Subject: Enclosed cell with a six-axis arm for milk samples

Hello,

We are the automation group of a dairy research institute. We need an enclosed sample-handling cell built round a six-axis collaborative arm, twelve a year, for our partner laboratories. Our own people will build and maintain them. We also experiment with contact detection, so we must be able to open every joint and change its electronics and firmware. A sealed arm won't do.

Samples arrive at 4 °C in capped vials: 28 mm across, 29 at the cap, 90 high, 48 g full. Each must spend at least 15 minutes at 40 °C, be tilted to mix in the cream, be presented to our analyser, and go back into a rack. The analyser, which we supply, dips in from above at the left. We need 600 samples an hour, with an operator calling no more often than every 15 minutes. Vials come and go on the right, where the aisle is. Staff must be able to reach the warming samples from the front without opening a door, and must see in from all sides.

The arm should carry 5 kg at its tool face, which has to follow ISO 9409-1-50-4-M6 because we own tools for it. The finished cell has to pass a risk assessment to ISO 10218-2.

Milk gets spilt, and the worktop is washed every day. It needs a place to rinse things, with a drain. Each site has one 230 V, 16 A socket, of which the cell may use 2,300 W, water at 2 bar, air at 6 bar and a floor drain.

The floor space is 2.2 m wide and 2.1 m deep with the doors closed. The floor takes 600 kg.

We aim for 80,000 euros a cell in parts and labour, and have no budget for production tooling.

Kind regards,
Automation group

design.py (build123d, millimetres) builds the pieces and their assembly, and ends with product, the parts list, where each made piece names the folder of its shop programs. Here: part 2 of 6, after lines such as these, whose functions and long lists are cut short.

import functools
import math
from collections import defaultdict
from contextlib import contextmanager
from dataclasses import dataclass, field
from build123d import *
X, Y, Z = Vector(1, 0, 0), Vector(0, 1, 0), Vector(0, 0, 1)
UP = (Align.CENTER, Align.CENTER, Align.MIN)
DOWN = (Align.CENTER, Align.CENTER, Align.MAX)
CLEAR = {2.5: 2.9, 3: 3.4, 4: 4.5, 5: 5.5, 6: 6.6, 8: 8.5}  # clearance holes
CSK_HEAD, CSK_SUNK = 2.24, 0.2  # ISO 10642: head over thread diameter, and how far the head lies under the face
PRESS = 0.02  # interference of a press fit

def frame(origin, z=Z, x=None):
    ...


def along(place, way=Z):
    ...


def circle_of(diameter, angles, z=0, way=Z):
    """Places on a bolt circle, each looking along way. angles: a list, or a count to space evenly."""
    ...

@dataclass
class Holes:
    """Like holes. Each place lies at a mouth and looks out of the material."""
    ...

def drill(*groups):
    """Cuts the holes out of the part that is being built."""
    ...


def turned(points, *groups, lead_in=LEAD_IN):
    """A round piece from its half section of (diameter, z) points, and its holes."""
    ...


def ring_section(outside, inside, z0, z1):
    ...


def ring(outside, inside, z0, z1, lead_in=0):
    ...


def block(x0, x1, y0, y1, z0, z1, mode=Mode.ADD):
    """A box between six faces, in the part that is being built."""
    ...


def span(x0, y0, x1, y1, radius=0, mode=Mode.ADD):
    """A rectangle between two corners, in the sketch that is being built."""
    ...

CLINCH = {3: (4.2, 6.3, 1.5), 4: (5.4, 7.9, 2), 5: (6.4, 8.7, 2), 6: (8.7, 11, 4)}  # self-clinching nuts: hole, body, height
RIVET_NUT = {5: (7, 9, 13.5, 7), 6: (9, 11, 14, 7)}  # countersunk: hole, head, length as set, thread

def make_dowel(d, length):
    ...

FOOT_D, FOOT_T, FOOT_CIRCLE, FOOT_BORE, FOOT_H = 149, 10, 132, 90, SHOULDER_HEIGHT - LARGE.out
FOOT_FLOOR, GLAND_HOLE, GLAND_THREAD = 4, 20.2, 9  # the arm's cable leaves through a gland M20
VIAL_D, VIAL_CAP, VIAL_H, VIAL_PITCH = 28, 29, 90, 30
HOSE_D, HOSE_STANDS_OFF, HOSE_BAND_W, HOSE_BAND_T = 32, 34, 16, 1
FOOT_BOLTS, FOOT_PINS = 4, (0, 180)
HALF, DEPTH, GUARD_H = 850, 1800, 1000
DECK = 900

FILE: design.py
DECK_T, DECK_LIP, SKIN_T, TRAY_T = 2, 50, 1.2, 1.5
ARM_AT = Vector(162, 830, DECK + 50)

# stand
TUBE, NARROW, TUBE_WALL, TUBE_R, INSET = 50, 30, 2.5, 4, 4
SIDE, TOP = HALF - INSET - TUBE / 2, DECK - DECK_T  # middle of the legs; top of the stand
LEG_Y = (INSET + TUBE / 2, 985, DEPTH - INSET - TUBE / 2)
LEG_Z, FOOT_PLATE_T, LEG_HOLE_Z = 80, 20, 700
TOP_Z, BOTTOM_Z, WAIST_Z, WAIST_BACK = TOP - TUBE / 2, 135, 763, 8  # middles of the rails; the side waist rails stand back behind the skins
FRONT_WAIST_Z, SEAM_RAIL_Y, BEARER_Y, BEAM_Y = 673, 475, (1150, 1570), (ARM_AT.Y - 45, ARM_AT.Y + 45)
INSIDE = SIDE - TUBE / 2
COLUMN, COLUMN_WALL, COLUMN_FOOT, ARM_PLATE_D, ARM_PLATE_T = 100, 4, (140, 130, 10), 165, 20
ARM_PLATE_HOLE, ARM_PLATE_THREAD = 32, 12  # the arm's cable passes with its plug; blind threads stay clear of the column's weld
FOOT_PIN, FOOT_PIN_SUNK, DIAMOND = (8, 20), 11, (2.8, 5.5)  # one pin is round; the other is relieved to this rhombus, and only sets the angle
COLUMN_SCREW_Z = DECK + 20
TAB, TAB_HOLE, PANEL_BACK, PANEL_GAP = (30, 24, 5), 13, 2, 3  # panels lie PANEL_BACK behind the stand's face
DOOR_X, DOOR_MIDDLE, DOOR_GAP, DOOR_FLANGE, LOCK_X, LOCK_Z = (-698, 438), -130, 4, 16, 47, 565
DOOR_Z = (BOTTOM_Z + TUBE / 2, FRONT_WAIST_Z - NARROW / 2)  # the cabinet's opening
CABINET_HINGE_Z, LOCK_BAR, LOCK_PLAY, LOCK_FLATS = (240, 470), (40, 6), 0.5, 20

# deck
SEAM_X, SEAM_GAP, DECK_REAR, COVER_X, COVER_LIP = 89, 6, LEG_Y[1] + TUBE / 2, -555, 20
CROSS_STRIP = (54, 743)  # a short strip runs off the long seam, behind the mat: its length and place
SEAM_HEAD, SEALED_GAP = (10, 2), 2  # a rubber strip shuts the long seam, and sealant the cross seam
COLUMN_SEAL_T, COLUMN_SEAL_GRIP = 5, 0.8  # the rubber collar is cut this much smaller on each side than the column that it hugs
STRAP, STRAP_SCREW, STRAP_Y = (80, 24), 28, (583, 731, 907)  # straps under the long seam hold its edges level
TIE_MOUNTS = {"Left deck": [(-168, 895), (-26, 874)], "Right deck": [(x, y) for x in (603, 657) for y in (578, 904)]}
BATH, BATH_DEPTH = (-510, 66, 700, 446), 95
BATH_PORT_D, INLET_AT_WALL, OVERFLOW_AT_WALL = 28, (212, 55), (339, 71)  # in the left wall: y, and height over the underside. The overflow passes the fill's 6 l/min 18 under the deck
LEVELS = {"low": (130, 32), "fill": (425, 52), "high": (90, 69)}  # switches in the right wall, likewise
BATH_PITCH, BATH_FIRST_Y, ROW = 47.3, 99, 10
BATH_LANES = {-435: (10,) * 7, -66: (10,) * 7, 303: (10, 0, 0, 5, 10, 10, 10, 3)}  # first lane of each rack: vials in each lane
CHANNEL, CHANNEL_DEPTH, CHANNEL_Y, CHANNEL_FIRST_X = (-786, 720, 6, 858), 55, (752, 822), -765
LANE_STOP, END_STOP_AT = (56, 28, 55), (-19, 818)  # one rides between two batches, the other ends the rear lane
LANE_BELT, LANE_TOP, LANE_DRUM_X, LANE_DRUM_R, LANE_AXLE = (32, 1.5), 22, (-770, -35), 8.5, 6  # a belt under each lane
LANE_SENSOR_X, LANE_SENSOR_Z, LANE_SENSOR_IN = -165, DECK - 20, 4.5  # one looks across each lane at the last of the five places that the arm uses
CHANNEL_VIALS = ([*range(5), *range(7, 18)], [*range(5), *range(13, 18)])
HOOD, HOOD_H, HOOD_T, HOOD_END, FUNNEL, FUNNEL_H = (-805, 713, -190, 868), 45, 3, 12, (-545, 795, -395, 855), 32
BASIN, BASIN_DEPTH, BASIN_RIM, RIM_SLOT = (-776, 581, -521, 689), 80, 16, 3
MAT_T, MAT_X, MAT_Y, MAT_STEP = 15, (-805, 68), (425, 710), 452
SPOUT_AT, SPOUT_D, SPOUT_TOP, SPOUT_BEND, SPOUT_REACH, SPRAY_BAR = (-640, 562), 8, 78, 20, 40, (10, 200)
HOSE_HOLE, DECK_SCREW_X, DECK_SCREW_OFF = (262, 835), (-350, 30, 130, 640), 13
HOSE_TAIL = Vector(HOSE_HOLE[0], ARM_AT.Y, DECK - 190)  # it hangs between the arm's beams, and is drawn up through its grommet as the arm turns and leans
LEAD_HOLES, BEHIND_RACKS = {"left": (-780, 925), "right": (780, 925), "rear": (-365, 1725)}, 12.5  # for the leads of the door switches; the rear ones pass so far behind their hole
LEAD_HOLE, LEG_HOLE, BUSH_HOLE, SENSOR_HOLE = 16, 20, 8, 12.4
TROUGH_END, TROUGH_SCREW_X = 1050, (-680, 680)
TROUGH_Z, TROUGH_TOP, TROUGH_Y = WAIST_Z + TUBE / 2, TOP - 0.5, (DECK_REAR + 1, LEG_Y[2] - TUBE / 2 - 1)
BELTS, BELT_X, BELT_TOP, BELT_LUG_X = {"Near": (1030, 1275), "Far": (1507, 1637)}, (-725, 1030), DECK - 40, (-450, 700)
BELT_WAY = {"Near": -1, "Far": 1}  # full racks run in on the near belt, cross over under the rear cover when they are empty, and are refilled on their way out on the far belt
BELT_H, DRUM_X = BELT_TOP - TROUGH_Z - DECK_T, (BELT_X[0] + 40, BELT_X[1] - 40)
RACK_PITCH, RACK_LANES, RACK_H, RACK_FLOOR, RACK_END, RACK_CORNER = 35.5, 4, 25, 5, 6, 4
RACK_SIZE, RACK_Y = (RACK_LANES * RACK_PITCH - 0.5, ROW * VIAL_PITCH + 2 * RACK_END), {"Near": 1190, "Far": sum(BELTS["Far"]) / 2}
RACKS = {  # middle of each rack: its vials
    "Near": {-484: (), -342: (), -162: (range(10), range(10), range(10), range(5, 10)), -20: (), 231: ((), (), range(10), range(10)),
             373: (range(10), range(10), range(5), range(10)), 515: (range(10),) * 4},
    "Far": {-296: (), -154: (), 86: (), 228: (range(10), range(10))}}
THROAT, RACK_SLOT = 20, 14  # between two seats of a lane; the slot in its floor
RACK_CHAMFER = 1.5  # round its underside, to ride over the edges of belts and bridge
SEAT_D, SEAT_LEAD_IN = VIAL_D + 1, 1.5  # the chamfer leads a vial in where the rack stands askew between its guides
RACK_GUIDE, GUIDE_PLAY, GUIDE_BRACKET_X, END_STOP_X = (3.5, 8), 0.5, (250, 950), (-700, 1005)  # a guide at each side of the racks, a bar across each end
SKID = (30, 10)  # a bar under the racks where they overhang their belt: how far inside the guide, and its width
INDEX_D, INDEX_HOLE, INDEX_IN, INDEX_STROKE, INDEX_BODY = 6, 6.2, 10, 12, (19, 62)  # a pin rises into the rack that the arm works on
INDEX_AT = {name: (x, RACK_Y[name] - BELT_WAY[name] * ROW * VIAL_PITCH / 2) for name, x in (("Near", -162), ("Far", 228))}
INDEX_SENSORS, RACK_SENSOR = [(x - 25 * BELT_WAY[name], y) for name, (x, y) in INDEX_AT.items()], 50  # each sees the index hole come, and the belt creeps on until the pin is in
BOTTLE_TRAY, BOTTLE_TRAY_H, BUMPER = (702, 120, 802, 460), 16, (20, 12)
BOTTLE_D, BOTTLE_H, BOTTLE_PITCH, HOLDER_Y = 30, 118, (44, 33), (185, 335)

# cross transfer under the rear cover
BRIDGE, BRIDGE_T = (END_STOP_X[0] + 2, BELTS["Near"][1] + 2, COVER_X - 2, BELTS["Far"][0] - 2), 5  # flush with both belts
BRIDGE_PILLARS = [(x, y) for x in (BRIDGE[0] + 30, BRIDGE[2] - 30) for y in (BRIDGE[1] + 15, BRIDGE[3] - 15)]
BRIDGE_SENSORS, SENSOR_WINDOW = [(BRIDGE[0] + 38, INDEX_AT["Near"][1]), (BRIDGE[2] - 23, INDEX_AT["Far"][1])], 16  # a rack has come; the last one has gone
PUSHER_GAP, PUSHER_BLADE, PUSHER_T, PUSHER_Z = 3, (110, 16), 5, BELT_TOP + 10  # the blade reaches so far along a rack's end, and passes over the guides
PUSHER_FACE, PUSHER_STROKE = RACK_Y["Near"] - RACK_SIZE[1] / 2 - PUSHER_GAP, RACK_Y["Far"] - RACK_Y["Near"] + PUSHER_GAP
AXIS_AT, AXIS, AXIS_END, AXIS_MOTOR, AXIS_FOOT = (-760, 1085), (45, 50), 20, (42, 100), 30  # the middle of the carriage, drawn back; the profile's width and height
CARRIAGE, CARRIAGE_SCREWS, AXIS_SCREW = (45, 80, 10), (30, 60), 14

# guard
PROFILE, SLOT, SLOT_LIP, SLOT_WIDE, SLOT_DEEP, CORE = 40, 8.2, 4.5, 20, 12.25, 6.8  # 40 x 40, slot 8
ACCESS, CORE_THREAD = 7, 22  # hole for the key of a connector screw; its thread in the core
POST_X, POST_Y, EAVES = HALF - PROFILE / 2, (PROFILE / 2, DEPTH - PROFILE / 2), DECK + GUARD_H - PROFILE
SILL_TOP, LEFT_RAIL_Z, RIGHT_RAIL_Z = DECK + PROFILE, 1005, 1020
LEFT_POST_Y, RIGHT_POST_Y, MID_POST_Y, REAR_POST_X = 320, 500, 880, -365
FRONT_BAY, REAR_BAY = (LEG_Y[0] + LEG_Y[1]) / 2, (LEG_Y[1] + LEG_Y[2]) / 2
SILL_BOLT_Y, REAR_BOLT_Y, SILL_BOLT_X = (FRONT_BAY - 300, FRONT_BAY + 300), (REAR_BAY - 250, REAR_BAY + 250), (-700, -250, 250, 700)
PANE_T, PANE_LAP, GASKET_SHOWS, LEAF_GAP, SILL_BOLT_SUNK = 6, 10, 6, 4, 15.8
GASKET_T = SLOT + 0.8  # the slot squeezes its two lips by a quarter
KERB, KERB_NOTCH, KERB_SCREW_Y = (60, 900, DECK + 12, 1020), (751, DECK, 812, 971), (240, 410, 470, 635, 805, MID_POST_Y)
CURTAIN, CURTAIN_Z, CURTAIN_CAP, CURTAIN_SOCKET = (30, 34, 760), DECK + 2, 12, 18
FRONT_PANE_X, FRONT_PANE_Z = (-600, -200, 200, 600), 1690  # screws of the pane above the curtain: along the top rail, and in the corner posts
TOWER_Y, TOWER_D, TOWER_STEM, TOWER_BASE, TOWER_TIER, TOWER_CAP, TOWER_SCREWS = 930, 36, 45, 46, 46, 16, 44
HINGE, HINGE_HOLE = (36, 40, 6), PROFILE / 2 + LEAF_GAP / 2  # width of a leaf, height, thickness
HANDLE_SPAN, HANDLE_H = 120, 42
EXIT_T, EXIT_Z, EXIT_HANDLE_X = 4, RIGHT_RAIL_Z - PROFILE / 2, HALF + 40  # an interlocked lid covers the belts' ends, where racks are loaded
EXIT_HINGE_Y, EXIT_SWITCH_Z, EXIT_SCREW_Y = [sum(TROUGH_Y) / 2 + s * 250 for s in (-1, 1)], 965, (930, 985)

# cabinet
PLATE, PLATE_H, PLATE_SCREW_Y, PLATE_RAIL_Y = (-832, 95, 832, 520), 400, (FRONT_BAY - 340, FRONT_BAY - 60), 130
BOX, BOX_AT = (475, 268, 423), (-400, 330)
RAIL, RAIL_AT = (450, 35, 7.5), (230, 260)  # EN 60715
FUSES = (  # amperes, the unit that the branch goes to, and its terminal there. The first two are always live, the others lie behind the contactor
    (2, "Safety relay", 18),  # with curtain, door switches and contactor coil
    (2, "Bus module", -15),  # with sensors, level switches, index solenoids and fill valve
    (3.15, "Terminal block", -52), (3.15, "Terminal block", -47), (3.15, "Terminal block", -42),  # near belt, far belt, transfer axis
    (1, "Lane relay", -6),
    (0.5, "Terminal block", -37))  # heater relay's coil
FUSE_W = 6.2
SWITCHGEAR = {  # width, height, depth, place along the rail, as sold, grams
    "Isolator": (36, 85, 70, -205, "main switch with circuit breaker and RCD, 2 poles, 230 V 16 A, for a 35 mm rail", 220),
    "Power supply": (40, 125, 113, -163, "rail power supply 230 V to 24 V, 10 A, fused", 600),
    "Safety relay": (45, 99, 114, -116, "safety relay 24 V, two channels, two output circuits, inputs for stop and reset buttons, curtain and door switches", 350),
    "Contactor": (45, 77, 86, -67, "contactor 24 V coil with diode, 9 A, guided contacts", 400),
    "Fuse terminals": (len(FUSES) * FUSE_W, 72, 60, -19, f"row of {len(FUSES)} fuse terminals 5 x 20, with fuses of {', '.join(f'{amps:g}' for amps, *_ in FUSES)} A", 120),
    "Bus module": (46, 100, 70, 30, "fieldbus module 24 V, 16 inputs, 16 short-circuit proof outputs of 0.5 A", 180),
    "Lane relay": (25, 80, 70, 70, "reversing relay for two DC motors 24 V 2 A, inputs for left and right of each", 110),
    "Terminal block": (116, 70, 56, 144, "row of 16 double-deck rail terminals 2.5 mm2 with bridges, 32 ways, and 6 earth terminals", 360),
    "Heater relay": (18, 85, 70, 215, "installation contactor 24 V coil with diode, 2 NO, 230 V 20 A, for a 35 mm rail", 130)}
VALVE, VALVE_AT, VALVE_HOLES = (111, 27, 18), (-80, 330), [(-8, -9), (8, -9)]
REGULATOR, REGULATOR_AT, REGULATOR_HOLES, REGULATOR_STUB = 40, (-20, 160), [(-14, 13), (14, 13)], 15
EARTH_AT, BATH_EARTH_X, STAND_EARTH_X, DOOR_EARTH = (400, 110), 480, 450, (90, 400)
CIRCULATOR, CIRCULATOR_AT = (240, 220, 230), (640, 260)
STOP_AT, RESET_AT = (150, 680), (230, 680)  # y and z of the buttons on each side
WALL_ENTRY_Z = 350  # where the mains cord comes through the plate's wall
PARTITION_X, PARTITION_Y, PARTITION_FLANGE, PARTITION_HOLE = (-720, 460), (100, 516), 24, (14, 130)  # with the roof they shut the electrics off from all water
ROOF, ROOF_Z, UPSTAND, SKIRT_Z = (PARTITION_X[0] - 26, 82, PARTITION_X[1] + 26, PLATE[3] + TRAY_T), 688, 16, 536  # it sheds over its skirt, behind the plate's wall
ENTRIES, ENTRY_Z, ENTRY_HOLE, ENTRY_BORE, ENTRY_PITCH = {"box": -20, "relay": 45, "bus": 180, "terminals": 270}, 625, 50, 5.2, 8  # leads pass the skirt in entry plates
BASE_SOCKET, BASE_PLUG_H, BASE_CABLE_Z, HEATER_CORD_Z = (BOX_AT[0] - 20, BOX_AT[1] + 90), 45, 660, 590  # the arm's socket is on top of the control box

# air and water
G18, G14 = (9.73, 0.907), (13.16, 1.337)  # ISO 228: diameter and pitch
FITTINGS = {  # push-in: thread, its length, tube, hexagon, body, height, depth of the tube, bore, grams
    "Air fitting": (G18, 6, 4, 13, 9.8, 16.7, 15, 3, 13),
    "Supply fitting": (G18, 6, 6, 13, 11.8, 19, 17, 4.5, 14),
    "Rinse fitting": (G14, 7, 8, 16, 13.8, 21, 18.5, 6, 23),
    "Hose fitting": (G14, 7, 12, 20, 19.8, 26, 23, 8.5, 40)}
SOCKET_BORE, SOCKET_LENGTH, SWITCH_HEAD = 11, 14, 14  # weld-on sockets of bath and basin; head of the level switch
INLET_LENGTH, WASTE_D, WASTE_Y = 30, 32, 665  # the inlet's reducing socket; the overflow's hose, and where it drops to the floor
OVERFLOW_OUT, OVERFLOW_LEG, OVERFLOW_SOCKET, OVERFLOW_SLOPE = 45, 50, (40, 25), 30  # its elbow points to the rear and down
UNION_LENGTH, RINSE_VALVE, RINSE_COIL = 22, (25, 25, 42), 32
BATH_VALVES = {"Fill valve": (560, 420), "Drain valve": (680, 420)}  # under the bath's floor


# ---------------------------------------------------------------- stand: sawn tube. A tube lies along x about its middle

def on_top(xs, y=0, z=TUBE / 2):
    return [Pos(x, y, z) for x in xs]


def tapped(places, d, depth):
    return Holes(places, d, depth, tapped=True)


def nut_seats(places, d):
    """For rivet nuts"""
    hole, head, _, _ = RIVET_NUT[d]
    return Holes(places, hole, TUBE_WALL + 1, countersink=head)


ACROSS, FRONT_LENGTH, REAR_LENGTH = 2 * INSIDE, LEG_Y[1] - LEG_Y[0] - TUBE, LEG_Y[2] - LEG_Y[1] - TUBE
DOOR_H, DOOR_MID_Z, SILL_OFF = DOOR_Z[1] - DOOR_Z[0], sum(DOOR_Z) / 2, POST_X - SIDE
COLUMN_H = ARM_AT.Z - ARM_PLATE_T - TROUGH_Z - COLUMN_FOOT[2]
COLUMN_MID_Z = ARM_AT.Z - ARM_PLATE_T - COLUMN_H / 2
TUBES = {  # width (y), height (z), wall, length, holes
    "Leg": (TUBE, TUBE, TUBE_WALL, TOP - LEG_Z, [Holes(on_top([LEG_HOLE_Z - (TOP + LEG_Z) / 2]), LEG_HOLE, TUBE_WALL + 1)]),
    "Cross rail": (TUBE, TUBE, TUBE_WALL, ACROSS, []),
    "Deck rail": (TUBE, TUBE, TUBE_WALL, ACROSS, [nut_seats(on_top(DECK_SCREW_X, DECK_SCREW_OFF), 5)]),
    "Rear rail": (TUBE, TUBE, TUBE_WALL, ACROSS, [nut_seats(on_top(SILL_BOLT_X, SILL_OFF), 6)]),
    "Arm beam": (TUBE, TUBE, TUBE_WALL, ACROSS - 2 * WAIST_BACK, []),
    "Trough bearer": (TUBE, TUBE, TUBE_WALL, ACROSS - 2 * WAIST_BACK, [nut_seats(on_top(TROUGH_SCREW_X), 5)]),
    "Front side rail": (TUBE, TUBE, TUBE_WALL, FRONT_LENGTH, []),
    "Front sill rail": (TUBE, TUBE, TUBE_WALL, FRONT_LENGTH, [nut_seats(on_top([y - FRONT_BAY for y in SILL_BOLT_Y], SILL_OFF), 6)]),
    "Plate rail": (TUBE, TUBE, TUBE_WALL, FRONT_LENGTH, [nut_seats(on_top([y - FRONT_BAY for y in PLATE_SCREW_Y]), 5)]),
    "Rear side rail": (TUBE, TUBE, TUBE_WALL, REAR_LENGTH, []),
    "Rear sill rail": (TUBE, TUBE, TUBE_WALL, REAR_LENGTH, [nut_seats(on_top([y - REAR_BAY for y in REAR_BOLT_Y], SILL_OFF), 6)]),
    "Front waist rail": (TUBE, NARROW, TUBE_WALL, ACROSS, []),
    "Upper mullion": (NARROW, TUBE, TUBE_WALL, TOP - TUBE - FRONT_WAIST_Z - NARROW / 2, []),
    "Door mullion": (NARROW + 10, TUBE, TUBE_WALL, DOOR_H, [nut_seats(on_top([z - DOOR_MID_Z for z in CABINET_HINGE_Z]), 6)]),
    "Column": (COLUMN, COLUMN, COLUMN_WALL, COLUMN_H,
               [tapped([frame((COLUMN_SCREW_Z - COLUMN_MID_Z, 0, -COLUMN / 2), -Z)], 5, COLUMN_WALL + 1)]),
}


def make_tube(name):
    width, height, wall, length, holes = TUBES[name]
    with BuildPart() as tube:
        with BuildSketch(Plane.YZ):
            RectangleRounded(width, height, TUBE_R + wall - TUBE_WALL)
            RectangleRounded(width - 2 * wall, height - 2 * wall, TUBE_R - TUBE_WALL, mode=Mode.SUBTRACT)
        extrude(amount=length / 2, both=True)
        drill(*holes)
    return tube.part


def make_lock_bar():
    with BuildPart() as bar:
        Box(DOOR_H, *LOCK_BAR)
    return bar.part


def arm_plate():
    """Its face and its holes are cut after it is welded to the column."""
    section = ring_section(ARM_PLATE_D, ARM_PLATE_HOLE, -ARM_PLATE_T, 0)
    return (section, Holes(circle_of(FOOT_CIRCLE, FOOT_BOLTS), 8, ARM_PLATE_THREAD, tapped=True, blind=True),
            Holes(circle_of(FOOT_CIRCLE, FOOT_PINS), FOOT_PIN[0] - PRESS, ARM_PLATE_T, reamed=True))


def make_arm_plate():
    return turned(*arm_plate())


def make_diamond_pin():
    """Its two lands look along y, across the line to the round pin."""
    (d, length), (x, y), blank = FOOT_PIN, DIAMOND, make_dowel(*FOOT_PIN)
    with BuildPart() as pin:
        add(blank)
        with BuildSketch(Plane.XY.offset(FOOT_PIN_SUNK)):
            Circle(d)
            Polygon((x, 0), (0, y), (-x, 0), (0, -y), align=None, mode=Mode.SUBTRACT)
        extrude(amount=length, mode=Mode.SUBTRACT)
    return pin.part


# ---------------------------------------------------------------- sheet pieces: a base on z = 0 with flanges bent up or down

@dataclass
class Sheet:
    t: float
    box: tuple  # x0, y0, x1, y1 over the outside
    flanges: dict = field(default_factory=dict)  # side: height over the outside, negative if bent down
    holes: list = field(default_factory=list)
    windows: object = None  # a function that draws what is cut out of the base
    corner: float = 0
    tip: float = 0  # radius at the free corners of the flanges
    cut_back: dict = field(default_factory=dict)  # side: its flange begins so far along the bend

    def leg(self, length, height, reach):
        """The flat of a flange, from the end of its bend."""
        with BuildSketch() as leg:
            span(-reach[0], 0, length + reach[1], abs(height) - 2 * self.t)
            if self.tip:
                fillet(leg.vertices().group_by(Axis.Y)[-1], self.tip)
        return leg.sketch

    def base_box(self):
        """The flat between the bends. The inside radius is one thickness."""
        return [v + way * 2 * self.t * (side in self.flanges) for v, way, side in zip(self.box, (1, 1, -1, -1), ("-x", "-y", "+x", "+y"))]

    def base(self):
        with BuildSketch() as base:
            span(*self.base_box(), self.corner)
            if self.windows:
                self.windows()
        return base.sketch

    def bends(self):
        """For each flange: the start of its bend (x along it, y outward), its length and height, and how far its leg reaches into each corner."""
        x0, y0, x1, y1 = self.base_box()
        edges = {"+y": ((x0, y1), 0, x1 - x0, "-x", "+x"), "-x": ((x0, y0), 90, y1 - y0, "-y", "+y"), "-y": ((x1, y0), 180, x1 - x0, "+x", "-x"), "+x": ((x1, y1), 270, y1 - y0, "+y", "-y")}
        for side, height in self.flanges.items():
            start, angle, length, *ends = edges[side]
            back, reach = self.cut_back.get(side, 0), [(self.t - 0.2) * (end in self.flanges) for end in ends]
            yield Pos(*start) * Rot(0, 0, angle) * Pos(back, 0), length - back, height, [0 if back else reach[0], reach[1]]


def make_sheet(name):
    sheet = SHEETS[name]
    t, base = sheet.t, sheet.base()
    with BuildPart() as piece:
        extrude(base, t, dir=Z)
        for edge, length, height, reach in sheet.bends():
            centre = 2 * t if height > 0 else -t
            with BuildSketch(Plane(edge * frame((0, 0, centre), X, Y))):
                Circle(2 * t)
                Circle(t, mode=Mode.SUBTRACT)
                Rectangle(2 * t, 2 * t, align=(Align.MIN, Align.MAX if height > 0 else Align.MIN), mode=Mode.INTERSECT)
            extrude(amount=length)
            face = edge * (frame((0, 2 * t, centre), -Y, X) if height > 0 else frame((0, t, centre), Y, X))
            extrude(face * sheet.leg(length, height, reach), t, dir=along(face))
        drill(*sheet.holes)
    return piece.part


def through(spots, d, t, **more):
    return Holes([Pos(x, y, t) for x, y in spots], d, t, **more)


def grown(box, by):
    return box[0] - by, box[1] - by, box[2] + by, box[3] + by


def cut_out(*boxes, radius=3):
    return lambda: [span(*box, radius, Mode.SUBTRACT) for box in boxes]

def scallops(starts, count, way):
    """Lanes of round seats that run into each other, one seat for each vial."""
    def draw():
        with Locations(*[Vector(start) + way * VIAL_PITCH * k for start in starts for k in range(count)]):
            Circle(VIAL_D / 2 + 0.5, mode=Mode.SUBTRACT)
        with Locations(*[Pos(Vector(start) + way * VIAL_PITCH * (count - 1) / 2) * Rot(0, 0, 90 * way.Y) for start in starts]):
            Rectangle(VIAL_PITCH * (count - 1), THROAT, mode=Mode.SUBTRACT)
    return draw


def bath_rack(lanes):
    box = (-BATH_PITCH / 2, -27, BATH_PITCH * (lanes - 0.5), VIAL_PITCH * (ROW - 1) + 27)
    pins = through([(BATH_PITCH / 2, -12), (BATH_PITCH * (lanes - 1.5), VIAL_PITCH * (ROW - 1) + 12)], RACK_PIN[0] + 0.6, TRAY_T)
    return Sheet(TRAY_T, box, {"-y": -BATH_RACK_H, "+y": -BATH_RACK_H}, [pins], scallops([(k * BATH_PITCH, 0) for k in range(lanes)], ROW, Y), tip=3)


def tray(box, t, height, holes=()):
    return Sheet(t, grown(box, t), dict.fromkeys(("-y", "+y", "-x", "+x"), height), list(holes))


def panel(opening, tabs, more=()):
    """A flat panel about the middle of its opening. tabs: (edge, place along it) of each screw."""
    w, h = (v / 2 - PANEL_GAP for v in opening)
    return Sheet(SKIN_T, (-w, -h, w, h), holes=[through([tuple((p * Pos(0, TAB_HOLE)).position)[:2] for p in tab_places(opening, tabs)], CLEAR[5], SKIN_T), *more], corner=2)


def tab_places(opening, tabs):
    """Each tab's root on the edge of the opening, with y pointing into it."""
    w, h = opening[0] / 2, opening[1] / 2
    return [{"left": Pos(-w, at) * Rot(0, 0, -90), "right": Pos(w, at) * Rot(0, 0, 90), "bottom": Pos(at, -h), "top": Pos(at, h) * Rot(0, 0, 180)}[edge] for edge, at in tabs]


def sides(*heights):
    return [(edge, at) for edge in ("left", "right") for at in heights]


BATH_RACK_H, CHANNEL_RACK_H = 42, 42
RACK_PIN, RACK_PIN_FOOT = (12, 45), (22, 2)  # two of them put each rack where the arm was taught
UPPER_OPENING = (INSIDE - NARROW / 2, TUBES["Upper mullion"][3])
SKIN_H, LOW_SKIN_H, MULLION_W = TOP - TUBE - DOOR_Z[0], TROUGH_Z - DOOR_Z[0], TUBES["Door mullion"][0]
SKIN_MID_Z = DOOR_Z[0] + SKIN_H / 2
INLET_AT = (-500, -250)  # mains gland in the rear skin
PANELS = {  # opening, tabs
    "Upper panel": (UPPER_OPENING, [*sides(0), ("bottom", -202), ("bottom", 202)]),
    "Lower panel": ((INSIDE - DOOR_X[1] - HINGE_HOLE - MULLION_W / 2, DOOR_H), [("top", -70), ("top", 70), *sides(-150, 160)]),
    "Front side skin": ((FRONT_LENGTH, SKIN_H), sides(-220, 220)),
    "Rear left skin": ((REAR_LENGTH, SKIN_H), sides(-220, 220)),
    "Rear right skin": ((REAR_LENGTH, LOW_SKIN_H), sides(-220, 220)),
    "Rear skin": ((ACROSS, SKIN_H), [*sides(-220, 220), ("top", 0), ("bottom", 0)]),
}
PANEL_UNITS = {  # its parts, its nut, its hole and place
    "Front side skin": [(parts, "Button nut", 22.3, (y - FRONT_BAY, z - SKIN_MID_Z)) for parts, (y, z) in ((("Stop button", "Stop button head"), STOP_AT), (("Reset button",), RESET_AT))],
    "Rear skin": [(("Mains gland",), "Gland nut", 20.2, INLET_AT)]}
DOOR_W = DOOR_MIDDLE - DOOR_X[0] - DOOR_GAP  # a door is drawn from its hinge's axis, x toward the lock
FILLER_W, FILLER_SCREW = INSIDE + DOOR_X[0] - PANEL_GAP - DOOR_GAP / 2, 170
FILLER_TOP_X = -757
OVERFLOW_WAY = Y.rotate(Axis.X, -OVERFLOW_SLOPE)
BATH_INLET, BATH_OVERFLOW = frame((BATH[0] - DECK_T, *INLET_AT_WALL), -X), frame((BATH[0] - DECK_T, *OVERFLOW_AT_WALL), -X, OVERFLOW_WAY)
BATH_RETURN, LEVEL_PORTS = frame((640, 420, 0), -Z), [frame((BATH[2] + DECK_T, y, z), X) for y, z in LEVELS.values()]
BASIN_DRAIN = frame(((BASIN[0] + BASIN[2]) / 2, (BASIN[1] + BASIN[3]) / 2, 0), -Z)
VALVE_PORTS_OF_BATH = {name: frame((*at, 0), -Z) for name, at in BATH_VALVES.items()}
CHANNEL_FLOOR, CHANNEL_MID_Y = DECK - CHANNEL_DEPTH - LANE_TOP, sum(CHANNEL_Y) / 2
CHANNEL_PINS = [(CHANNEL[0] + 50, CHANNEL_MID_Y), (CHANNEL[2] - 70, CHANNEL_MID_Y)]
CHANNEL_DRAIN, CHANNEL_LEAD = frame((-400, ARM_AT.Y, 0), -Z), frame((CHANNEL[2] + DECK_T, CHANNEL_MID_Y, 18), X)
LANE_SENSORS = [frame((LANE_SENSOR_X, y + side * DECK_T, LANE_SENSOR_Z - CHANNEL_FLOOR + DECK_T), side * Y) for y, side in ((CHANNEL[1], -1), (CHANNEL[3], 1))]
LANE_SENSOR_OUT = RACK_SENSOR / 2 - DECK_T - LANE_SENSOR_IN
CURTAIN_LEAD = (POST_X - 12.6, POST_Y[0] + 5.5)  # in the wing of the post's slot
EXIT_LEAD = (POST_X, POST_Y[1] - POST_X + CURTAIN_LEAD[0])
CURTAIN_HOLES = through([(s * CURTAIN_LEAD[0], CURTAIN_LEAD[1]) for s in (-1, 1)], BUSH_HOLE, DECK_T)
BOX_LUGS, CIRCULATOR_LUGS = ([(at[0] + sx * (size[0] / 2 + 12), at[1] + sy * (size[1] / 2 - 30)) for sx in (-1, 1) for sy in (-1, 1)]
                             for size, at in ((BOX, BOX_AT), (CIRCULATOR, CIRCULATOR_AT)))
BELT_LUGS = {name: [(x, y) for x in BELT_LUG_X for y in ((y1 + 10,) if name == "Near" else (y0 - 10, y1 + 10))] for name, (y0, y1) in BELTS.items()}
AXIS_FEET = (0, PUSHER_STROKE)
AXIS_THREADS = tapped([frame((s * AXIS_SCREW, y, 0), -Z) for y in AXIS_FEET for s in (-1, 1)], 5, 12)
CARRIAGE_THREADS = tapped([Pos(sx * CARRIAGE_SCREWS[0] / 2, sy * CARRIAGE_SCREWS[1] / 2, PUSHER_Z - TROUGH_Z - DECK_T) for sx in (-1, 1) for sy in (-1, 1)], 5, CARRIAGE[2] - 1)
BELT_LEAD_HOLE, AXIS_LEAD_HOLE = (DRUM_X[0], (BRIDGE[1] + BRIDGE[3]) / 2), (AXIS_AT[0], 1680)
PARTITION_H, PARTITION_HALF = ROOF_Z - DOOR_Z[0] - DECK_T, (PARTITION_Y[1] - PARTITION_Y[0]) / 2
PARTITION_SCREWS = [(x + side * PARTITION_HOLE[0], sum(PARTITION_Y) / 2 + s * PARTITION_HOLE[1]) for x, side in zip(PARTITION_X, (-1, 1)) for s in (-1, 1)]


def on_wall(x, z):
    """A place on the upright wall of the electrical plate, looking to the front."""
    return frame((x, PLATE[3] - DECK_T, z), -Y, X)


RAIL_SCREWS, VALVE_SCREWS = [on_wall(RAIL_AT[0] + s * (RAIL[0] / 2 - 10), RAIL_AT[1]) for s in (-1, 1)], [on_wall(*VALVE_AT) * Pos(hole) for hole in VALVE_HOLES]
REGULATOR_SCREWS = [on_wall(*REGULATOR_AT) * Pos(hole) for hole in REGULATOR_HOLES]
CORD_ENTRY, AIR_ENTRY = on_wall(RAIL_AT[0] + SWITCHGEAR["Isolator"][3], WALL_ENTRY_Z), on_wall(REGULATOR_AT[0] + 70, REGULATOR_AT[1])


def on_skirt(x, z):
    """A place on the roof's skirt, looking to the rear."""
    return frame((x, ROOF[3], z - ROOF_Z), Y, X)


ENTRY_PLACES, BASE_ENTRY = [on_skirt(x, ENTRY_Z) for x in ENTRIES.values()], on_skirt(BASE_SOCKET[0], BASE_CABLE_Z)
HEATER_ENTRY = on_skirt(RAIL_AT[0] + SWITCHGEAR["Heater relay"][3], HEATER_CORD_Z)
EXIT_HINGES = [frame((TROUGH_END, y, TROUGH_TOP), X, Z) for y in EXIT_HINGE_Y]
EXIT_HANDLE, EXIT_ACTUATOR = Pos(EXIT_HANDLE_X, sum(TROUGH_Y) / 2, EXIT_Z + EXIT_T) * Rot(0, 0, 90), frame((HALF + 26, TROUGH_Y[1], EXIT_SWITCH_Z), Y, Z)


def partition():
    """x is up; its flanges point away from the electrics."""
    holes = lambda x, d: Holes([frame((x, s * PARTITION_HOLE[1], PARTITION_HOLE[0]), X) for s in (-1, 1)], d, TRAY_T)
    return Sheet(TRAY_T, (0, -PARTITION_HALF, PARTITION_H, PARTITION_HALF), dict.fromkeys(("-x", "+x"), PARTITION_FLANGE), [holes(TRAY_T, CLEAR[5]), holes(PARTITION_H, CLINCH[5][0])], tip=3)


def exit_lid():
    bolts = [*[hinge * Pos(HINGE_HOLE, 0) for hinge in EXIT_HINGES], *[EXIT_HANDLE * Pos(s * HANDLE_SPAN / 2, 0) for s in (-1, 1)], EXIT_ACTUATOR]
    return Sheet(EXIT_T, (HALF + 3, TROUGH_Y[0], TROUGH_END, TROUGH_Y[1]), dict.fromkeys(("-y", "+y", "+x"), TROUGH_TOP - EXIT_Z - EXIT_T),
                 [Holes([Pos(0, 0, -EXIT_Z) * bolt for bolt in bolts], CLEAR[6], EXIT_T)], tip=3)


def beside_axis(holes):
    """Where holes of the transfer axis lie in the plan of the cell."""
    return [(AXIS_AT[0] + p.position.X, AXIS_AT[1] + p.position.Y) for p in holes.places]


def pusher():
    """An L: one leg lies on the carriage, the other reaches along the front end of the rack that stands at the near belt's stop."""
    (x, y), (width, length, _), tip = AXIS_AT, CARRIAGE, END_STOP_X[0] + PUSHER_BLADE[0]
    return Sheet(PUSHER_T, (x - width / 2, PUSHER_FACE - PUSHER_BLADE[1], tip, y + length / 2), holes=[through(beside_axis(CARRIAGE_THREADS), CLEAR[5], PUSHER_T)],
                 windows=cut_out((x + width / 2, PUSHER_FACE, tip + 20, y + length), radius=10), corner=2)


def channel_lanes():
    """Plain slots that the vials travel along, and the window that holds the end stop."""
    (x, y), (length, width, _) = END_STOP_AT, LANE_STOP
    for lane, last in zip(CHANNEL_Y, (x - (width + VIAL_D) / 2, x - width / 4)):
        with Locations(((CHANNEL_FIRST_X + last) / 2, lane)):
            SlotCenterToCenter(last - CHANNEL_FIRST_X, VIAL_D + 1, mode=Mode.SUBTRACT)
    span(*grown((x - width / 2, y - length / 2, x + width / 2, y + length / 2), 0.5), 0.5, Mode.SUBTRACT)


def basin_rim_windows():
    span(*BASIN, 1, Mode.SUBTRACT)
    for x in (BASIN[0] - 4 - RIM_SLOT, BASIN[2] + 4):
        span(x, BASIN[1], x + RIM_SLOT, BASIN[3], 1, Mode.SUBTRACT)
    with Locations(SPOUT_AT):
        Circle(SPOUT_D, mode=Mode.SUBTRACT)


def lock_hole():
    with BuildSketch() as hole:
        Circle(11.25)
        Rectangle(LOCK_FLATS + 0.3, 23, mode=Mode.INTERSECT)
    return hole.sketch


def cabinet_door(flip):
    hinge_holes = through([(HINGE_HOLE, flip * (z - DOOR_MID_Z)) for z in CABINET_HINGE_Z], CLEAR[6], TRAY_T)
    lock = Pos(DOOR_MIDDLE - DOOR_X[0] - LOCK_X, flip * (LOCK_Z - DOOR_MID_Z)) * lock_hole()
    return Sheet(TRAY_T, (DOOR_GAP / 2, DOOR_GAP - DOOR_H / 2, DOOR_GAP / 2 + DOOR_W, DOOR_H / 2 - DOOR_GAP), dict.fromkeys(("-y", "+y", "-x", "+x"), -DOOR_FLANGE),
                 [hinge_holes], lambda: add(lock, mode=Mode.SUBTRACT))


def deck_holes(xs, lead, ties):
    side = math.copysign(1, lead[0])
    return [through([(x, y + DECK_SCREW_OFF) for x in xs for y in (SEAM_RAIL_Y, LEG_Y[1])], CLEAR[5], DECK_T), through([(side * POST_X, SILL_BOLT_Y[1])], CLEAR[6], DECK_T),
            through([lead], LEAD_HOLE, DECK_T), through([(SEAM_X + side * STRAP_SCREW, y) for y in STRAP_Y], CLEAR[5], DECK_T), through(ties, CLEAR[5], DECK_T)]


def mat_outline():
    span(BATH[0] - 2, MAT_Y[0] - 1, MAT_X[1] + 1, MAT_STEP, mode=Mode.SUBTRACT)
    span(*grown(BASIN, TRAY_T + 0.5), 1, Mode.SUBTRACT)


SHEETS = {
    "Front deck": Sheet(DECK_T, (-HALF, 0, HALF, SEAM_RAIL_Y - SEALED_GAP / 2), dict.fromkeys(("-x", "+x", "-y"), -DECK_LIP), windows=cut_out(BATH),
                        holes=[through([(s * POST_X, SILL_BOLT_Y[0]) for s in (-1, 1)], CLEAR[6], DECK_T), CURTAIN_HOLES]),
    "Left deck": Sheet(DECK_T, (-HALF, SEAM_RAIL_Y + SEALED_GAP / 2, SEAM_X - SEAM_GAP / 2, DECK_REAR), {"-x": -DECK_LIP}, windows=cut_out(CHANNEL, grown(BASIN, TRAY_T + 0.5), radius=1),
                       holes=[*deck_holes(DECK_SCREW_X[:2], LEAD_HOLES["left"], TIE_MOUNTS["Left deck"]), through([SPOUT_AT], SPOUT_D + 0.5, DECK_T)]),
    "Right deck": Sheet(DECK_T, (SEAM_X + SEAM_GAP / 2, SEAM_RAIL_Y + SEALED_GAP / 2, HALF, DECK_REAR), {"+x": -DECK_LIP},
                        windows=cut_out((0, ARM_AT.Y - COLUMN / 2 - 2, ARM_AT.X + COLUMN / 2 + 2, ARM_AT.Y + COLUMN / 2 + 2)),
                        holes=[*deck_holes(DECK_SCREW_X[2:], LEAD_HOLES["right"], TIE_MOUNTS["Right deck"]), through([HOSE_HOLE], HOSE_D + 8, DECK_T)]),
    "Rear cover": Sheet(DECK_T, (-HALF, DECK_REAR + 1, COVER_X, DEPTH), {"-x": -DECK_LIP, "+y": -DECK_LIP, "+x": COVER_LIP},
                        [through([*((-POST_X, y) for y in REAR_BOLT_Y), (SILL_BOLT_X[0], POST_Y[1])], CLEAR[6], DECK_T)], cut_back={"+x": PROFILE}),
    "Rear deck strip": Sheet(DECK_T, (COVER_X + 1, LEG_Y[2] - TUBE / 2 - 3, HALF, DEPTH), {"+y": -DECK_LIP},
                             [through([(x, POST_Y[1]) for x in SILL_BOLT_X[1:]], CLEAR[6], DECK_T), through([EXIT_LEAD], BUSH_HOLE, DECK_T)]),
    "Seam strap": Sheet(DECK_T, (-STRAP[0] / 2, -STRAP[1] / 2, STRAP[0] / 2, STRAP[1] / 2), holes=[through([(s * STRAP_SCREW, 0) for s in (-1, 1)], CLINCH[5][0], DECK_T)], corner=3),
    "Bath": tray(BATH, DECK_T, BATH_DEPTH, [Holes([BATH_RETURN, *LEVEL_PORTS, *VALVE_PORTS_OF_BATH.values()], SOCKET_BORE, DECK_T), Holes([BATH_INLET, BATH_OVERFLOW], BATH_PORT_D, DECK_T)]),
    "Channel": tray(CHANNEL, DECK_T, DECK - CHANNEL_FLOOR, [Holes([CHANNEL_DRAIN], SOCKET_BORE, DECK_T), Holes([CHANNEL_LEAD], LEAD_HOLE, DECK_T), Holes(LANE_SENSORS, SENSOR_HOLE, DECK_T)]),
    "Basin": tray(BASIN, TRAY_T, BASIN_DEPTH, [Holes([BASIN_DRAIN], SOCKET_BORE, TRAY_T)]),
    "Basin rim": Sheet(TRAY_T, grown(BASIN, BASIN_RIM), windows=basin_rim_windows, corner=2),
    "Trough": Sheet(DECK_T, (2 - INSIDE, TROUGH_Y[0], TROUGH_END, TROUGH_Y[1]), dict.fromkeys(("-y", "+y", "+x"), TROUGH_TOP - TROUGH_Z),
                    [through([(x, y) for x in TROUGH_SCREW_X for y in BEARER_Y], CLEAR[5], DECK_T), through([LEAD_HOLES["rear"], BELT_LEAD_HOLE, AXIS_LEAD_HOLE], LEAD_HOLE, DECK_T),
                     through([*BELT_LUGS["Near"], *BELT_LUGS["Far"], *BRIDGE_PILLARS], CLINCH[5][0], DECK_T), through(INDEX_SENSORS + BRIDGE_SENSORS, SENSOR_HOLE, DECK_T),
                     through(INDEX_AT.values(), 12.1, DECK_T), Holes([Pos(0, 0, -TROUGH_Z) * hinge * Pos(-HINGE_HOLE, 0) for hinge in EXIT_HINGES], CLINCH[6][0], DECK_T),
                     through(beside_axis(AXIS_THREADS), CLEAR[5], DECK_T)], tip=3),
    "Transfer bridge": Sheet(BRIDGE_T, BRIDGE, corner=3,
                             holes=[through(BRIDGE_PILLARS, CLEAR[5], BRIDGE_T, countersink=CSK_HEAD * 5 + 2 * CSK_SUNK), through(BRIDGE_SENSORS, SENSOR_WINDOW, BRIDGE_T)]),
    "Pusher": pusher(),
    "Exit lid": exit_lid(),
    "Exit plate": Sheet(TRAY_T, (MID_POST_Y + PROFILE / 2 + 1, DECK + 2, TROUGH_Y[0], RIGHT_RAIL_Z + PROFILE / 2), corner=2,
                        holes=[through([(y, RIGHT_RAIL_Z) for y in EXIT_SCREW_Y], CLEAR[5], TRAY_T)]),
    "Bath rack": bath_rack(7),
    "Wide bath rack": bath_rack(8),
    "Channel rack": Sheet(TRAY_T, (CHANNEL[0] + 3, CHANNEL[1] + LANE_SENSOR_IN + 1, CHANNEL[2] - 3, CHANNEL[3] - LANE_SENSOR_IN - 1),  # it lifts out past the lane sensors
                          dict.fromkeys(("-y", "+y"), -CHANNEL_RACK_H), [through(CHANNEL_PINS, RACK_PIN[0] + 0.6, TRAY_T)], channel_lanes, tip=3),
    "Hood": Sheet(HOOD_T, HOOD, dict.fromkeys(("-y", "+y"), -HOOD_H), windows=cut_out((FUNNEL[0] + 10, FUNNEL[1] + 8, FUNNEL[2] - 10, FUNNEL[3] - 8))),
    "Hood end": Sheet(HOOD_END, (HOOD[1] + HOOD_T, DECK, HOOD[3] - HOOD_T, DECK + HOOD_H - HOOD_T), corner=HOOD_T),
    "Funnel": Sheet(HOOD_T, FUNNEL, dict.fromkeys(("-x", "+x"), FUNNEL_H), windows=cut_out((FUNNEL[0] + 16, FUNNEL[1] + 8, FUNNEL[2] - 16, FUNNEL[3] - 8))),
    "Bottle tray": tray(grown(BOTTLE_TRAY, -TRAY_T), TRAY_T, BOTTLE_TRAY_H),
    "Mat": Sheet(MAT_T, (MAT_X[0], MAT_Y[0], MAT_X[1], MAT_Y[1]), holes=[through([SPOUT_AT], 16, MAT_T)], windows=mat_outline),
    "Mat stop": Sheet(DECK_T, (MAT_X[0], MAT_Y[0] - 14, BATH[0] - 4, MAT_Y[0]), {"+y": MAT_T - 1}),
    "Column seal": Sheet(COLUMN_SEAL_T, grown((0, 0, 0, 0), ARM_AT.X - SEAM_X - SEAM_HEAD[0] / 2),
                         windows=cut_out(grown((0, 0, 0, 0), COLUMN / 2 - COLUMN_SEAL_GRIP), radius=TUBE_R + COLUMN_WALL - TUBE_WALL - COLUMN_SEAL_GRIP)),
    "Front pane": Sheet(PANE_T, (-HALF, CURTAIN_Z + CURTAIN[2], HALF, DECK + GUARD_H), corner=3,  # it begins where the curtain ends
                        holes=[through([*((x, EAVES + PROFILE / 2) for x in FRONT_PANE_X), *((s * POST_X, FRONT_PANE_Z) for s in (-1, 1))], CLEAR[5], PANE_T)]),
    "Kerb plate": Sheet(TRAY_T, (KERB[0], KERB[2], KERB[1], KERB[3]), holes=[through([(y, LEFT_RAIL_Z) for y in KERB_SCREW_Y], CLEAR[5], TRAY_T)], windows=cut_out(KERB_NOTCH), corner=2),
    **{name: panel(*sizes, [through([at], d, SKIN_T) for *_, d, at in PANEL_UNITS.get(name, ())]) for name, sizes in PANELS.items()},
    "Filler panel": Sheet(SKIN_T, (DOOR_GAP / 2, PANEL_GAP - DOOR_H / 2, DOOR_GAP / 2 + FILLER_W, DOOR_H / 2 - PANEL_GAP), corner=2,
                          holes=[through([(HINGE_HOLE, DOOR_MID_Z - z) for z in CABINET_HINGE_Z], CLEAR[6], SKIN_T),
                                 through([*((INSIDE + DOOR_X[0] - TAB_HOLE, s * FILLER_SCREW) for s in (-1, 1)), (DOOR_X[0] - FILLER_TOP_X, TAB_HOLE - DOOR_H / 2)], CLEAR[5], SKIN_T)]),
    "Left cabinet door": cabinet_door(1),
    "Right cabinet door": cabinet_door(-1),
    "Electrical plate": Sheet(DECK_T, PLATE, {"-y": 25, "+y": PLATE_H}, [through([(s * SIDE, y) for s in (-1, 1) for y in PLATE_SCREW_Y], CLEAR[5], DECK_T),
                                                                         through(BOX_LUGS + CIRCULATOR_LUGS + PARTITION_SCREWS, CLINCH[5][0], DECK_T), Holes([*RAIL_SCREWS, *REGULATOR_SCREWS, on_wall(*EARTH_AT)], CLINCH[4][0], DECK_T),
                                                                         Holes(VALVE_SCREWS, CLINCH[3][0], DECK_T), Holes([CORD_ENTRY], 20.2, DECK_T), Holes([AIR_ENTRY], LEAD_HOLE, DECK_T)], tip=10),
    "Partition": partition(),
    "Drip roof": Sheet(TRAY_T, ROOF, {"+y": SKIRT_Z - ROOF_Z - TRAY_T, **dict.fromkeys(("-x", "+x", "-y"), UPSTAND)}, tip=3,
                       holes=[through(PARTITION_SCREWS, CLEAR[5], TRAY_T), Holes(ENTRY_PLACES, ENTRY_HOLE, TRAY_T), Holes([BASE_ENTRY], ARM_PLATE_HOLE, TRAY_T), Holes([HEATER_ENTRY], GLAND_HOLE, TRAY_T)]),
    "Panel tab": Sheet(TAB[2], (-TAB[0] / 2, 0, TAB[0] / 2, TAB[1]), holes=[through([(0, TAB_HOLE)], 5, TAB[2], tapped=True)]),
    "Foot plate": Sheet(FOOT_PLATE_T, grown((0, 0, 0, 0), TUBE / 2 + 4), holes=[through([(0, 0)], 16, FOOT_PLATE_T, tapped=True)], corner=5),
    "Column foot": Sheet(COLUMN_FOOT[2], (-COLUMN_FOOT[0] / 2, -COLUMN_FOOT[1] / 2, COLUMN_FOOT[0] / 2, COLUMN_FOOT[1] / 2), holes=[through([(0, 0)], 60, COLUMN_FOOT[2])], corner=5),
}


# ---------------------------------------------------------------- guard: slotted profile, panes and gaskets. A profile lies along x from 0

def profile_section():
    half, floor = PROFILE / 2, PROFILE / 2 - SLOT_DEEP
    slot = [(half + 1, SLOT / 2), (half - SLOT_LIP, SLOT / 2), (half - SLOT_LIP, SLOT_WIDE / 2), (half - 8, SLOT_WIDE / 2), (floor, floor - 2)]
    with BuildSketch() as section:
        RectangleRounded(PROFILE, PROFILE, 3)
        with PolarLocations(0, 4):
            Polygon(*slot, *[(x, -y) for x, y in reversed(slot)], align=None, mode=Mode.SUBTRACT)
        with GridLocations(PROFILE - 10, PROFILE - 10, 2, 2):
            RectangleRounded(6, 6, 1, mode=Mode.SUBTRACT)
        Circle(CORE / 2, mode=Mode.SUBTRACT)
    return section.sketch


def keyholes(xs, way=Z):
    return Holes([frame(X * x + way * PROFILE / 2, way) for x in xs], ACCESS, PROFILE)


def sill_holes(xs):
    return [Holes(on_top(xs, z=PROFILE / 2), 11, SILL_BOLT_SUNK, flat=True), Holes(on_top(xs, z=PROFILE / 2), CLEAR[6], PROFILE)]


def member(length, *holes, ends=True):
    """ends: its core is tapped for a connector screw at each end."""
    return length, [*holes, *([Holes([frame((0, 0, 0), -X), frame((length, 0, 0), X)], 8, CORE_THREAD, tapped=True)] if ends else [])]


def corner_post(rail_z):
    """x is up, and z points along the side wall."""
    levels = [PROFILE / 2, GUARD_H - PROFILE / 2]
    curtain = tapped([frame((CURTAIN_Z - DECK + z, PROFILE / 2 - SLOT_DEEP, 0), Y) for z in CURTAIN_SCREWS], 4, PROFILE - 2 * SLOT_DEEP)
    return member(GUARD_H, keyholes([*levels, rail_z - DECK]), keyholes(levels, Y), curtain, ends=False)


CURTAIN_SCREWS = (CURTAIN_CAP / 2, CURTAIN[2] - CURTAIN_CAP / 2)
WALL_START, WALL_END, REAR_HALF = PROFILE, DEPTH - PROFILE, HALF - PROFILE
REAR_LEAF = (REAR_HALF - REAR_POST_X - PROFILE / 2 - 3 * LEAF_GAP) / 2
LEAVES = {  # width and bottom of each glazed door
    "Left": (MID_POST_Y - LEFT_POST_Y - PROFILE - 2 * LEAF_GAP, LEFT_RAIL_Z + PROFILE / 2 + LEAF_GAP),
    "Right": (MID_POST_Y - RIGHT_POST_Y - PROFILE - 2 * LEAF_GAP, SILL_TOP + LEAF_GAP),
    "Rear": (REAR_LEAF, SILL_TOP + LEAF_GAP)}
LEAF_TOP = EAVES - LEAF_GAP
PROFILES = {
    "Left corner post": corner_post(LEFT_RAIL_Z),
    "Right corner post": corner_post(RIGHT_RAIL_Z),
    "Mid post": member(EAVES - SILL_TOP, keyholes([LEFT_RAIL_Z - SILL_TOP])),
    "Short post": member(EAVES - LEFT_RAIL_Z - PROFILE / 2),
    "Long post": member(EAVES - DECK, keyholes([PROFILE / 2, RIGHT_RAIL_Z - DECK])),
    "Left sill": member(WALL_END - WALL_START, keyholes([MID_POST_Y - WALL_START]), *sill_holes([y - WALL_START for y in SILL_BOLT_Y + REAR_BOLT_Y])),
    "Right sill": member(MID_POST_Y - PROFILE / 2 - WALL_START, keyholes([RIGHT_POST_Y - WALL_START]), *sill_holes([y - WALL_START for y in SILL_BOLT_Y])),
    "Rear sill": member(2 * REAR_HALF, keyholes([REAR_POST_X + REAR_HALF]), *sill_holes([x + REAR_HALF for x in SILL_BOLT_X])),
    "Left raised rail": member(MID_POST_Y - PROFILE / 2 - WALL_START, keyholes([LEFT_POST_Y - WALL_START])),
    "Right raised rail": member(WALL_END - MID_POST_Y - PROFILE / 2),
    "Left top rail": member(WALL_END - WALL_START, keyholes([LEFT_POST_Y - WALL_START, MID_POST_Y - WALL_START])),
    "Right top rail": member(WALL_END - WALL_START, keyholes([RIGHT_POST_Y - WALL_START, MID_POST_Y - WALL_START])),
    "Cross top rail": member(2 * REAR_HALF, keyholes([REAR_POST_X + REAR_HALF])),
    **{name: member(LEAF_TOP - bottom, keyholes([PROFILE / 2, LEAF_TOP - bottom - PROFILE / 2]), ends=False) for name, bottom in (("Short stile", LEAVES["Left"][1]), ("Long stile", LEAVES["Rear"][1]))},
    **{f"{name} door rail": member(width - 2 * PROFILE) for name, (width, _) in LEAVES.items()},
}
OPENINGS = {  # from, to along the wall; bottom, top
    "Left front": (WALL_START, LEFT_POST_Y - PROFILE / 2, LEFT_RAIL_Z + PROFILE / 2, EAVES),
    "Left rear": (MID_POST_Y + PROFILE / 2, WALL_END, SILL_TOP, EAVES),
    "Right front": (WALL_START, RIGHT_POST_Y - PROFILE / 2, SILL_TOP, EAVES),
    "Right rear": (MID_POST_Y + PROFILE / 2, WALL_END, RIGHT_RAIL_Z + PROFILE / 2, EAVES),
    "Rear fixed": (-REAR_HALF, REAR_POST_X - PROFILE / 2, SILL_TOP, EAVES),
    **{f"{name} door": (PROFILE, width - PROFILE, bottom + PROFILE, LEAF_TOP - PROFILE) for name, (width, bottom) in LEAVES.items()},
}


def make_profile(name):
    length, holes = PROFILES[name]
    section = Plane.YZ * profile_section()
    with BuildPart() as profile:
        extrude(section, length, dir=X)
        drill(*holes)
    return profile.part


def pane_size(name):
    a, b, bottom, top = OPENINGS[name]
    return b - a + 2 * PANE_LAP, top - bottom + 2 * PANE_LAP


def make_pane(name):
    with BuildPart() as pane:
        Box(*pane_size(name), PANE_T)
    return pane.part

def make_gasket(name):
    """A U strip round the edge of its pane."""
    w, h = pane_size(name)
    edge = 2 * (PANE_LAP + GASKET_SHOWS)
    with BuildPart() as gasket:
        Box(w + 2 * (SLOT_DEEP - PANE_LAP), h + 2 * (SLOT_DEEP - PANE_LAP), GASKET_T)
        Box(w - edge, h - edge, GASKET_T, mode=Mode.SUBTRACT)
        Box(w + 0.4, h + 0.4, PANE_T, mode=Mode.SUBTRACT)
    return gasket.part


# ---------------------------------------------------------------- racks, holders and the spout

def rack_lanes():
    """A round seat for each vial, at the fingers' pitch."""
    with BuildSketch() as lanes:
        with GridLocations(RACK_PITCH, VIAL_PITCH, RACK_LANES, ROW):
            Circle(SEAT_D / 2)
        with GridLocations(RACK_PITCH, 0, RACK_LANES, 1):
            Rectangle(THROAT, VIAL_PITCH * (ROW - 1))
    return lanes.sketch


def rack_slots():
    with BuildSketch() as slots:
        with GridLocations(RACK_PITCH, 0, RACK_LANES, 1):
            SlotCenterToCenter(VIAL_PITCH * (ROW - 1), RACK_SLOT, rotation=90)
    return slots.sketch


def index_holes():
    return through([(0, s * VIAL_PITCH * ROW / 2) for s in (-1, 1)], INDEX_HOLE, RACK_H)


def make_belt_rack():
    lanes, slots = Pos(0, 0, RACK_FLOOR) * rack_lanes(), rack_slots()
    with BuildPart() as rack:
        Box(*RACK_SIZE, RACK_H, align=UP)
        fillet(rack.edges().filter_by(Axis.Z), RACK_CORNER)
        chamfer(rack.edges().group_by(Axis.Z)[0], RACK_CHAMFER)
        extrude(lanes, RACK_H, dir=Z, mode=Mode.SUBTRACT)
        extrude(slots, RACK_H, dir=Z, mode=Mode.SUBTRACT)
        with Locations((0, 0, RACK_H)):
            with GridLocations(RACK_PITCH, VIAL_PITCH, RACK_LANES, ROW):
                Cone(SEAT_D / 2 - SEAT_LEAD_IN, SEAT_D / 2 + SEAT_LEAD_IN, 2 * SEAT_LEAD_IN, align=DOWN, mode=Mode.SUBTRACT)
        drill(index_holes())
    return rack.part


def rack_pin():
    (d, length), (foot, t) = RACK_PIN, RACK_PIN_FOOT
    return ([(0, 0), (foot, 0), (foot, t), (d, t), (d, length - 2), (d - 4, length), (0, length)],)


def make_rack_pin():
    return turned(*rack_pin())


HOLDER_BASE = 4


def make_bottle_holder():
    with BuildPart() as holder:
        with BuildSketch():
            RectangleRounded(2 * BOTTLE_PITCH[0] + 2, 3 * BOTTLE_PITCH[1] + 14, 5)
        extrude(amount=HOLDER_BASE)
        with Locations(*[(s * BOTTLE_PITCH[0] / 2, 0) for s in (-1, 1)]):
            with GridLocations(24, BOTTLE_PITCH[1], 2, 4):
                Cone(4.8, 3.5, 55, align=UP)  # pegs between the bottles
    return holder.part


def make_lane_stop():
    with BuildPart() as stop:
        Box(*LANE_STOP, align=UP)
    return stop.part


SPOUT_SUNK, SPOUT_END = 14, SPOUT_REACH - 2.5  # the spout reaches under the deck's face, and into the spray bar


def make_spout():
    with BuildPart() as spout:
        with BuildLine(Plane.YZ):
            FilletPolyline((0, -SPOUT_SUNK), (0, SPOUT_TOP), (SPOUT_END, SPOUT_TOP), radius=SPOUT_BEND)
        with BuildSketch(Plane.XY.offset(-SPOUT_SUNK)):
            Circle(SPOUT_D / 2)
            Circle(SPOUT_D / 2 - 1, mode=Mode.SUBTRACT)
        sweep()
    return spout.part


SPRAY_HOLES = [Holes([frame((0, -SPRAY_BAR[0] / 2, 0), -Y)], SPOUT_D + 0.1, SPRAY_BAR[0] / 2), Holes([frame((k * VIAL_PITCH, 0, -SPRAY_BAR[0] / 2), -Z) for k in (-3, -2, -1, 1, 2, 3)], 1.5, 2)]


def make_spray_bar():
    with BuildPart() as bar:
        with BuildSketch(Plane.YZ):
            Circle(SPRAY_BAR[0] / 2)
            Circle(SPRAY_BAR[0] / 2 - 1, mode=Mode.SUBTRACT)
        extrude(amount=SPRAY_BAR[1] / 2, both=True)
        drill(*SPRAY_HOLES)
    return bar.part


# ---------------------------------------------------------------- cell: bought units

def make_vial(d=VIAL_D, cap=VIAL_CAP, height=VIAL_H):
    return turned([(0, 0), (d - 2, 0), (d, 1), (d, height - 9), (cap, height - 9), (cap, height - 1), (cap - 2, height), (0, height)], lead_in=0)


def make_bottle():
    return turned([(0, 0), (BOTTLE_D, 0), (BOTTLE_D, BOTTLE_H - 24), (BOTTLE_D - 6, BOTTLE_H - 19), (BOTTLE_D - 6, BOTTLE_H - 14), (BOTTLE_D - 1, BOTTLE_H - 14), (BOTTLE_D - 1, BOTTLE_H), (0, BOTTLE_H)], lead_in=1)


FOOT_STUD = (35, 115)


def make_levelling_foot():
    with BuildPart() as foot:
        add(turned([(0, 0), (80, 0), (80, 6), (32, 22), (16, 22), (16, FOOT_STUD[1]), (0, FOOT_STUD[1])], lead_in=1))
        with BuildSketch(Plane.XY.offset(FOOT_STUD[0])):
            RegularPolygon(12, 6, major_radius=False)
        extrude(amount=-9)
    return foot.part


RING_NUT = 5
NUTS = {4: (7, 3.2), 6: (10, 5.2), 12: (17, 4), 16: (24, 14.8), 20: (24, RING_NUT), 22: (27, RING_NUT)}  # across flats, height


def make_nut(d):
    flats, height = NUTS[d]
    with BuildPart() as nut:
        with BuildSketch():
            RegularPolygon(flats / 2, 6, major_radius=False)
            Circle(d / 2, mode=Mode.SUBTRACT)
        extrude(amount=height)
    return nut.part


LID_WASHER, NUT_COLLAR = (18, 6.4, 1.6), (9.4, 8, 7)  # ISO 7093 M6: outside, bore, thickness; ISO 7040 M6: the collar at its foot and top, and the whole height


def make_lid_washer():
    outside, bore, thickness = LID_WASHER
    return ring(outside, bore, 0, thickness)


def make_lid_nut():
    """Its collar holds a nylon insert."""
    foot, top, height = NUT_COLLAR
    with BuildPart() as nut:
        add(make_nut(6))
        with BuildSketch(Plane.XZ):
            Polygon((3, NUTS[6][1]), (foot / 2, NUTS[6][1]), (top / 2, height), (3, height), align=None)
        revolve(axis=Axis.Z)
    return nut.part


NUT_DEEP = SLOT_LIP + 4


def make_slot_nut(d):
    """A hammer nut, turned across its slot. The profile's face is z = 0, the slot runs along x."""
    with BuildPart() as nut:
        with BuildSketch(Plane.XY.offset(-SLOT_LIP)):
            SlotOverall(17, 7.9, rotation=90)
        extrude(amount=SLOT_LIP - NUT_DEEP)
        with Locations((0, 0, -SLOT_LIP)):
            Cylinder(3.95, 3, align=UP)
        Cylinder(d / 2, 2 * SLOT_DEEP, mode=Mode.SUBTRACT)
    return nut.part


def make_hinge_leaf(moving):
    """It lies on z = 0; the pin runs along y, one thickness up. The moving leaf is at +x."""
    width, height, t = HINGE
    side, axis = (1 if moving else -1), frame((0, 0, t), Y)
    with BuildPart() as leaf:
        block(*sorted((0, side * width)), -height / 2, height / 2, 0, t)
        with Locations(axis):
            Cylinder(t + 0.2, height, mode=Mode.SUBTRACT)
        for y0, y1 in ([(-9.9, 9.9)] if moving else [(-height / 2, -10), (10, height / 2)]):
            block(*sorted((0, side * (t + 1))), y0, y1, 0, t)
            with Locations(frame((0, y0, t), Y)):
                Cylinder(t - 0.1, y1 - y0, align=UP)
        with Locations(axis):
            Cylinder(2.55, height, mode=Mode.SUBTRACT) if moving else Cylinder(2.5, height)
        drill(Holes([Pos(side * HINGE_HOLE, 0, t)], CLEAR[6], t, countersink=CSK_HEAD * 6 + 2 * CSK_SUNK))
    return leaf.part


def make_door_handle():
    with BuildPart() as handle:
        with BuildSketch(Plane.XZ) as bow:
            span(-HANDLE_SPAN / 2 - 10, 0, HANDLE_SPAN / 2 + 10, HANDLE_H)
            span(12 - HANDLE_SPAN / 2, -10, HANDLE_SPAN / 2 - 12, 30, 8, Mode.SUBTRACT)
            fillet(bow.vertices().group_by(Axis.Y)[-1], 14)
        extrude(amount=10, both=True)
        mouths = on_top((-HANDLE_SPAN / 2, HANDLE_SPAN / 2), z=HANDLE_H)
        drill(Holes(mouths, 11, HANDLE_H - HINGE[2]), Holes(mouths, CLEAR[6], HANDLE_H))
    return handle.part


SENSOR = (50, 24, 14)


def make_sensor_block(below=PROFILE / 2, strike=0):
    """A coded switch or its actuator, which reaches to the edge of its profile, or a magnetic catch: one sunk screw holds it to a slot."""
    with BuildPart() as unit:
        block(-SENSOR[0] / 2, SENSOR[0] / 2, -below, SENSOR[1] / 2, 0, SENSOR[2])
        chamfer(unit.edges().group_by(Axis.Z)[-1], 2)
        if strike:
            block(-SENSOR[0], SENSOR[0], -below, -PROFILE / 2, 0, strike, Mode.SUBTRACT)
        drill(Holes([Pos(0, 0, SENSOR[2])], 11, SENSOR[2] - HINGE[2]), Holes([Pos(0, 0, SENSOR[2])], CLEAR[6], SENSOR[2]))
    return unit.part


def make_door_catch():
    return make_sensor_block(PROFILE + LEAF_GAP + SENSOR[1] / 2, HINGE[2])
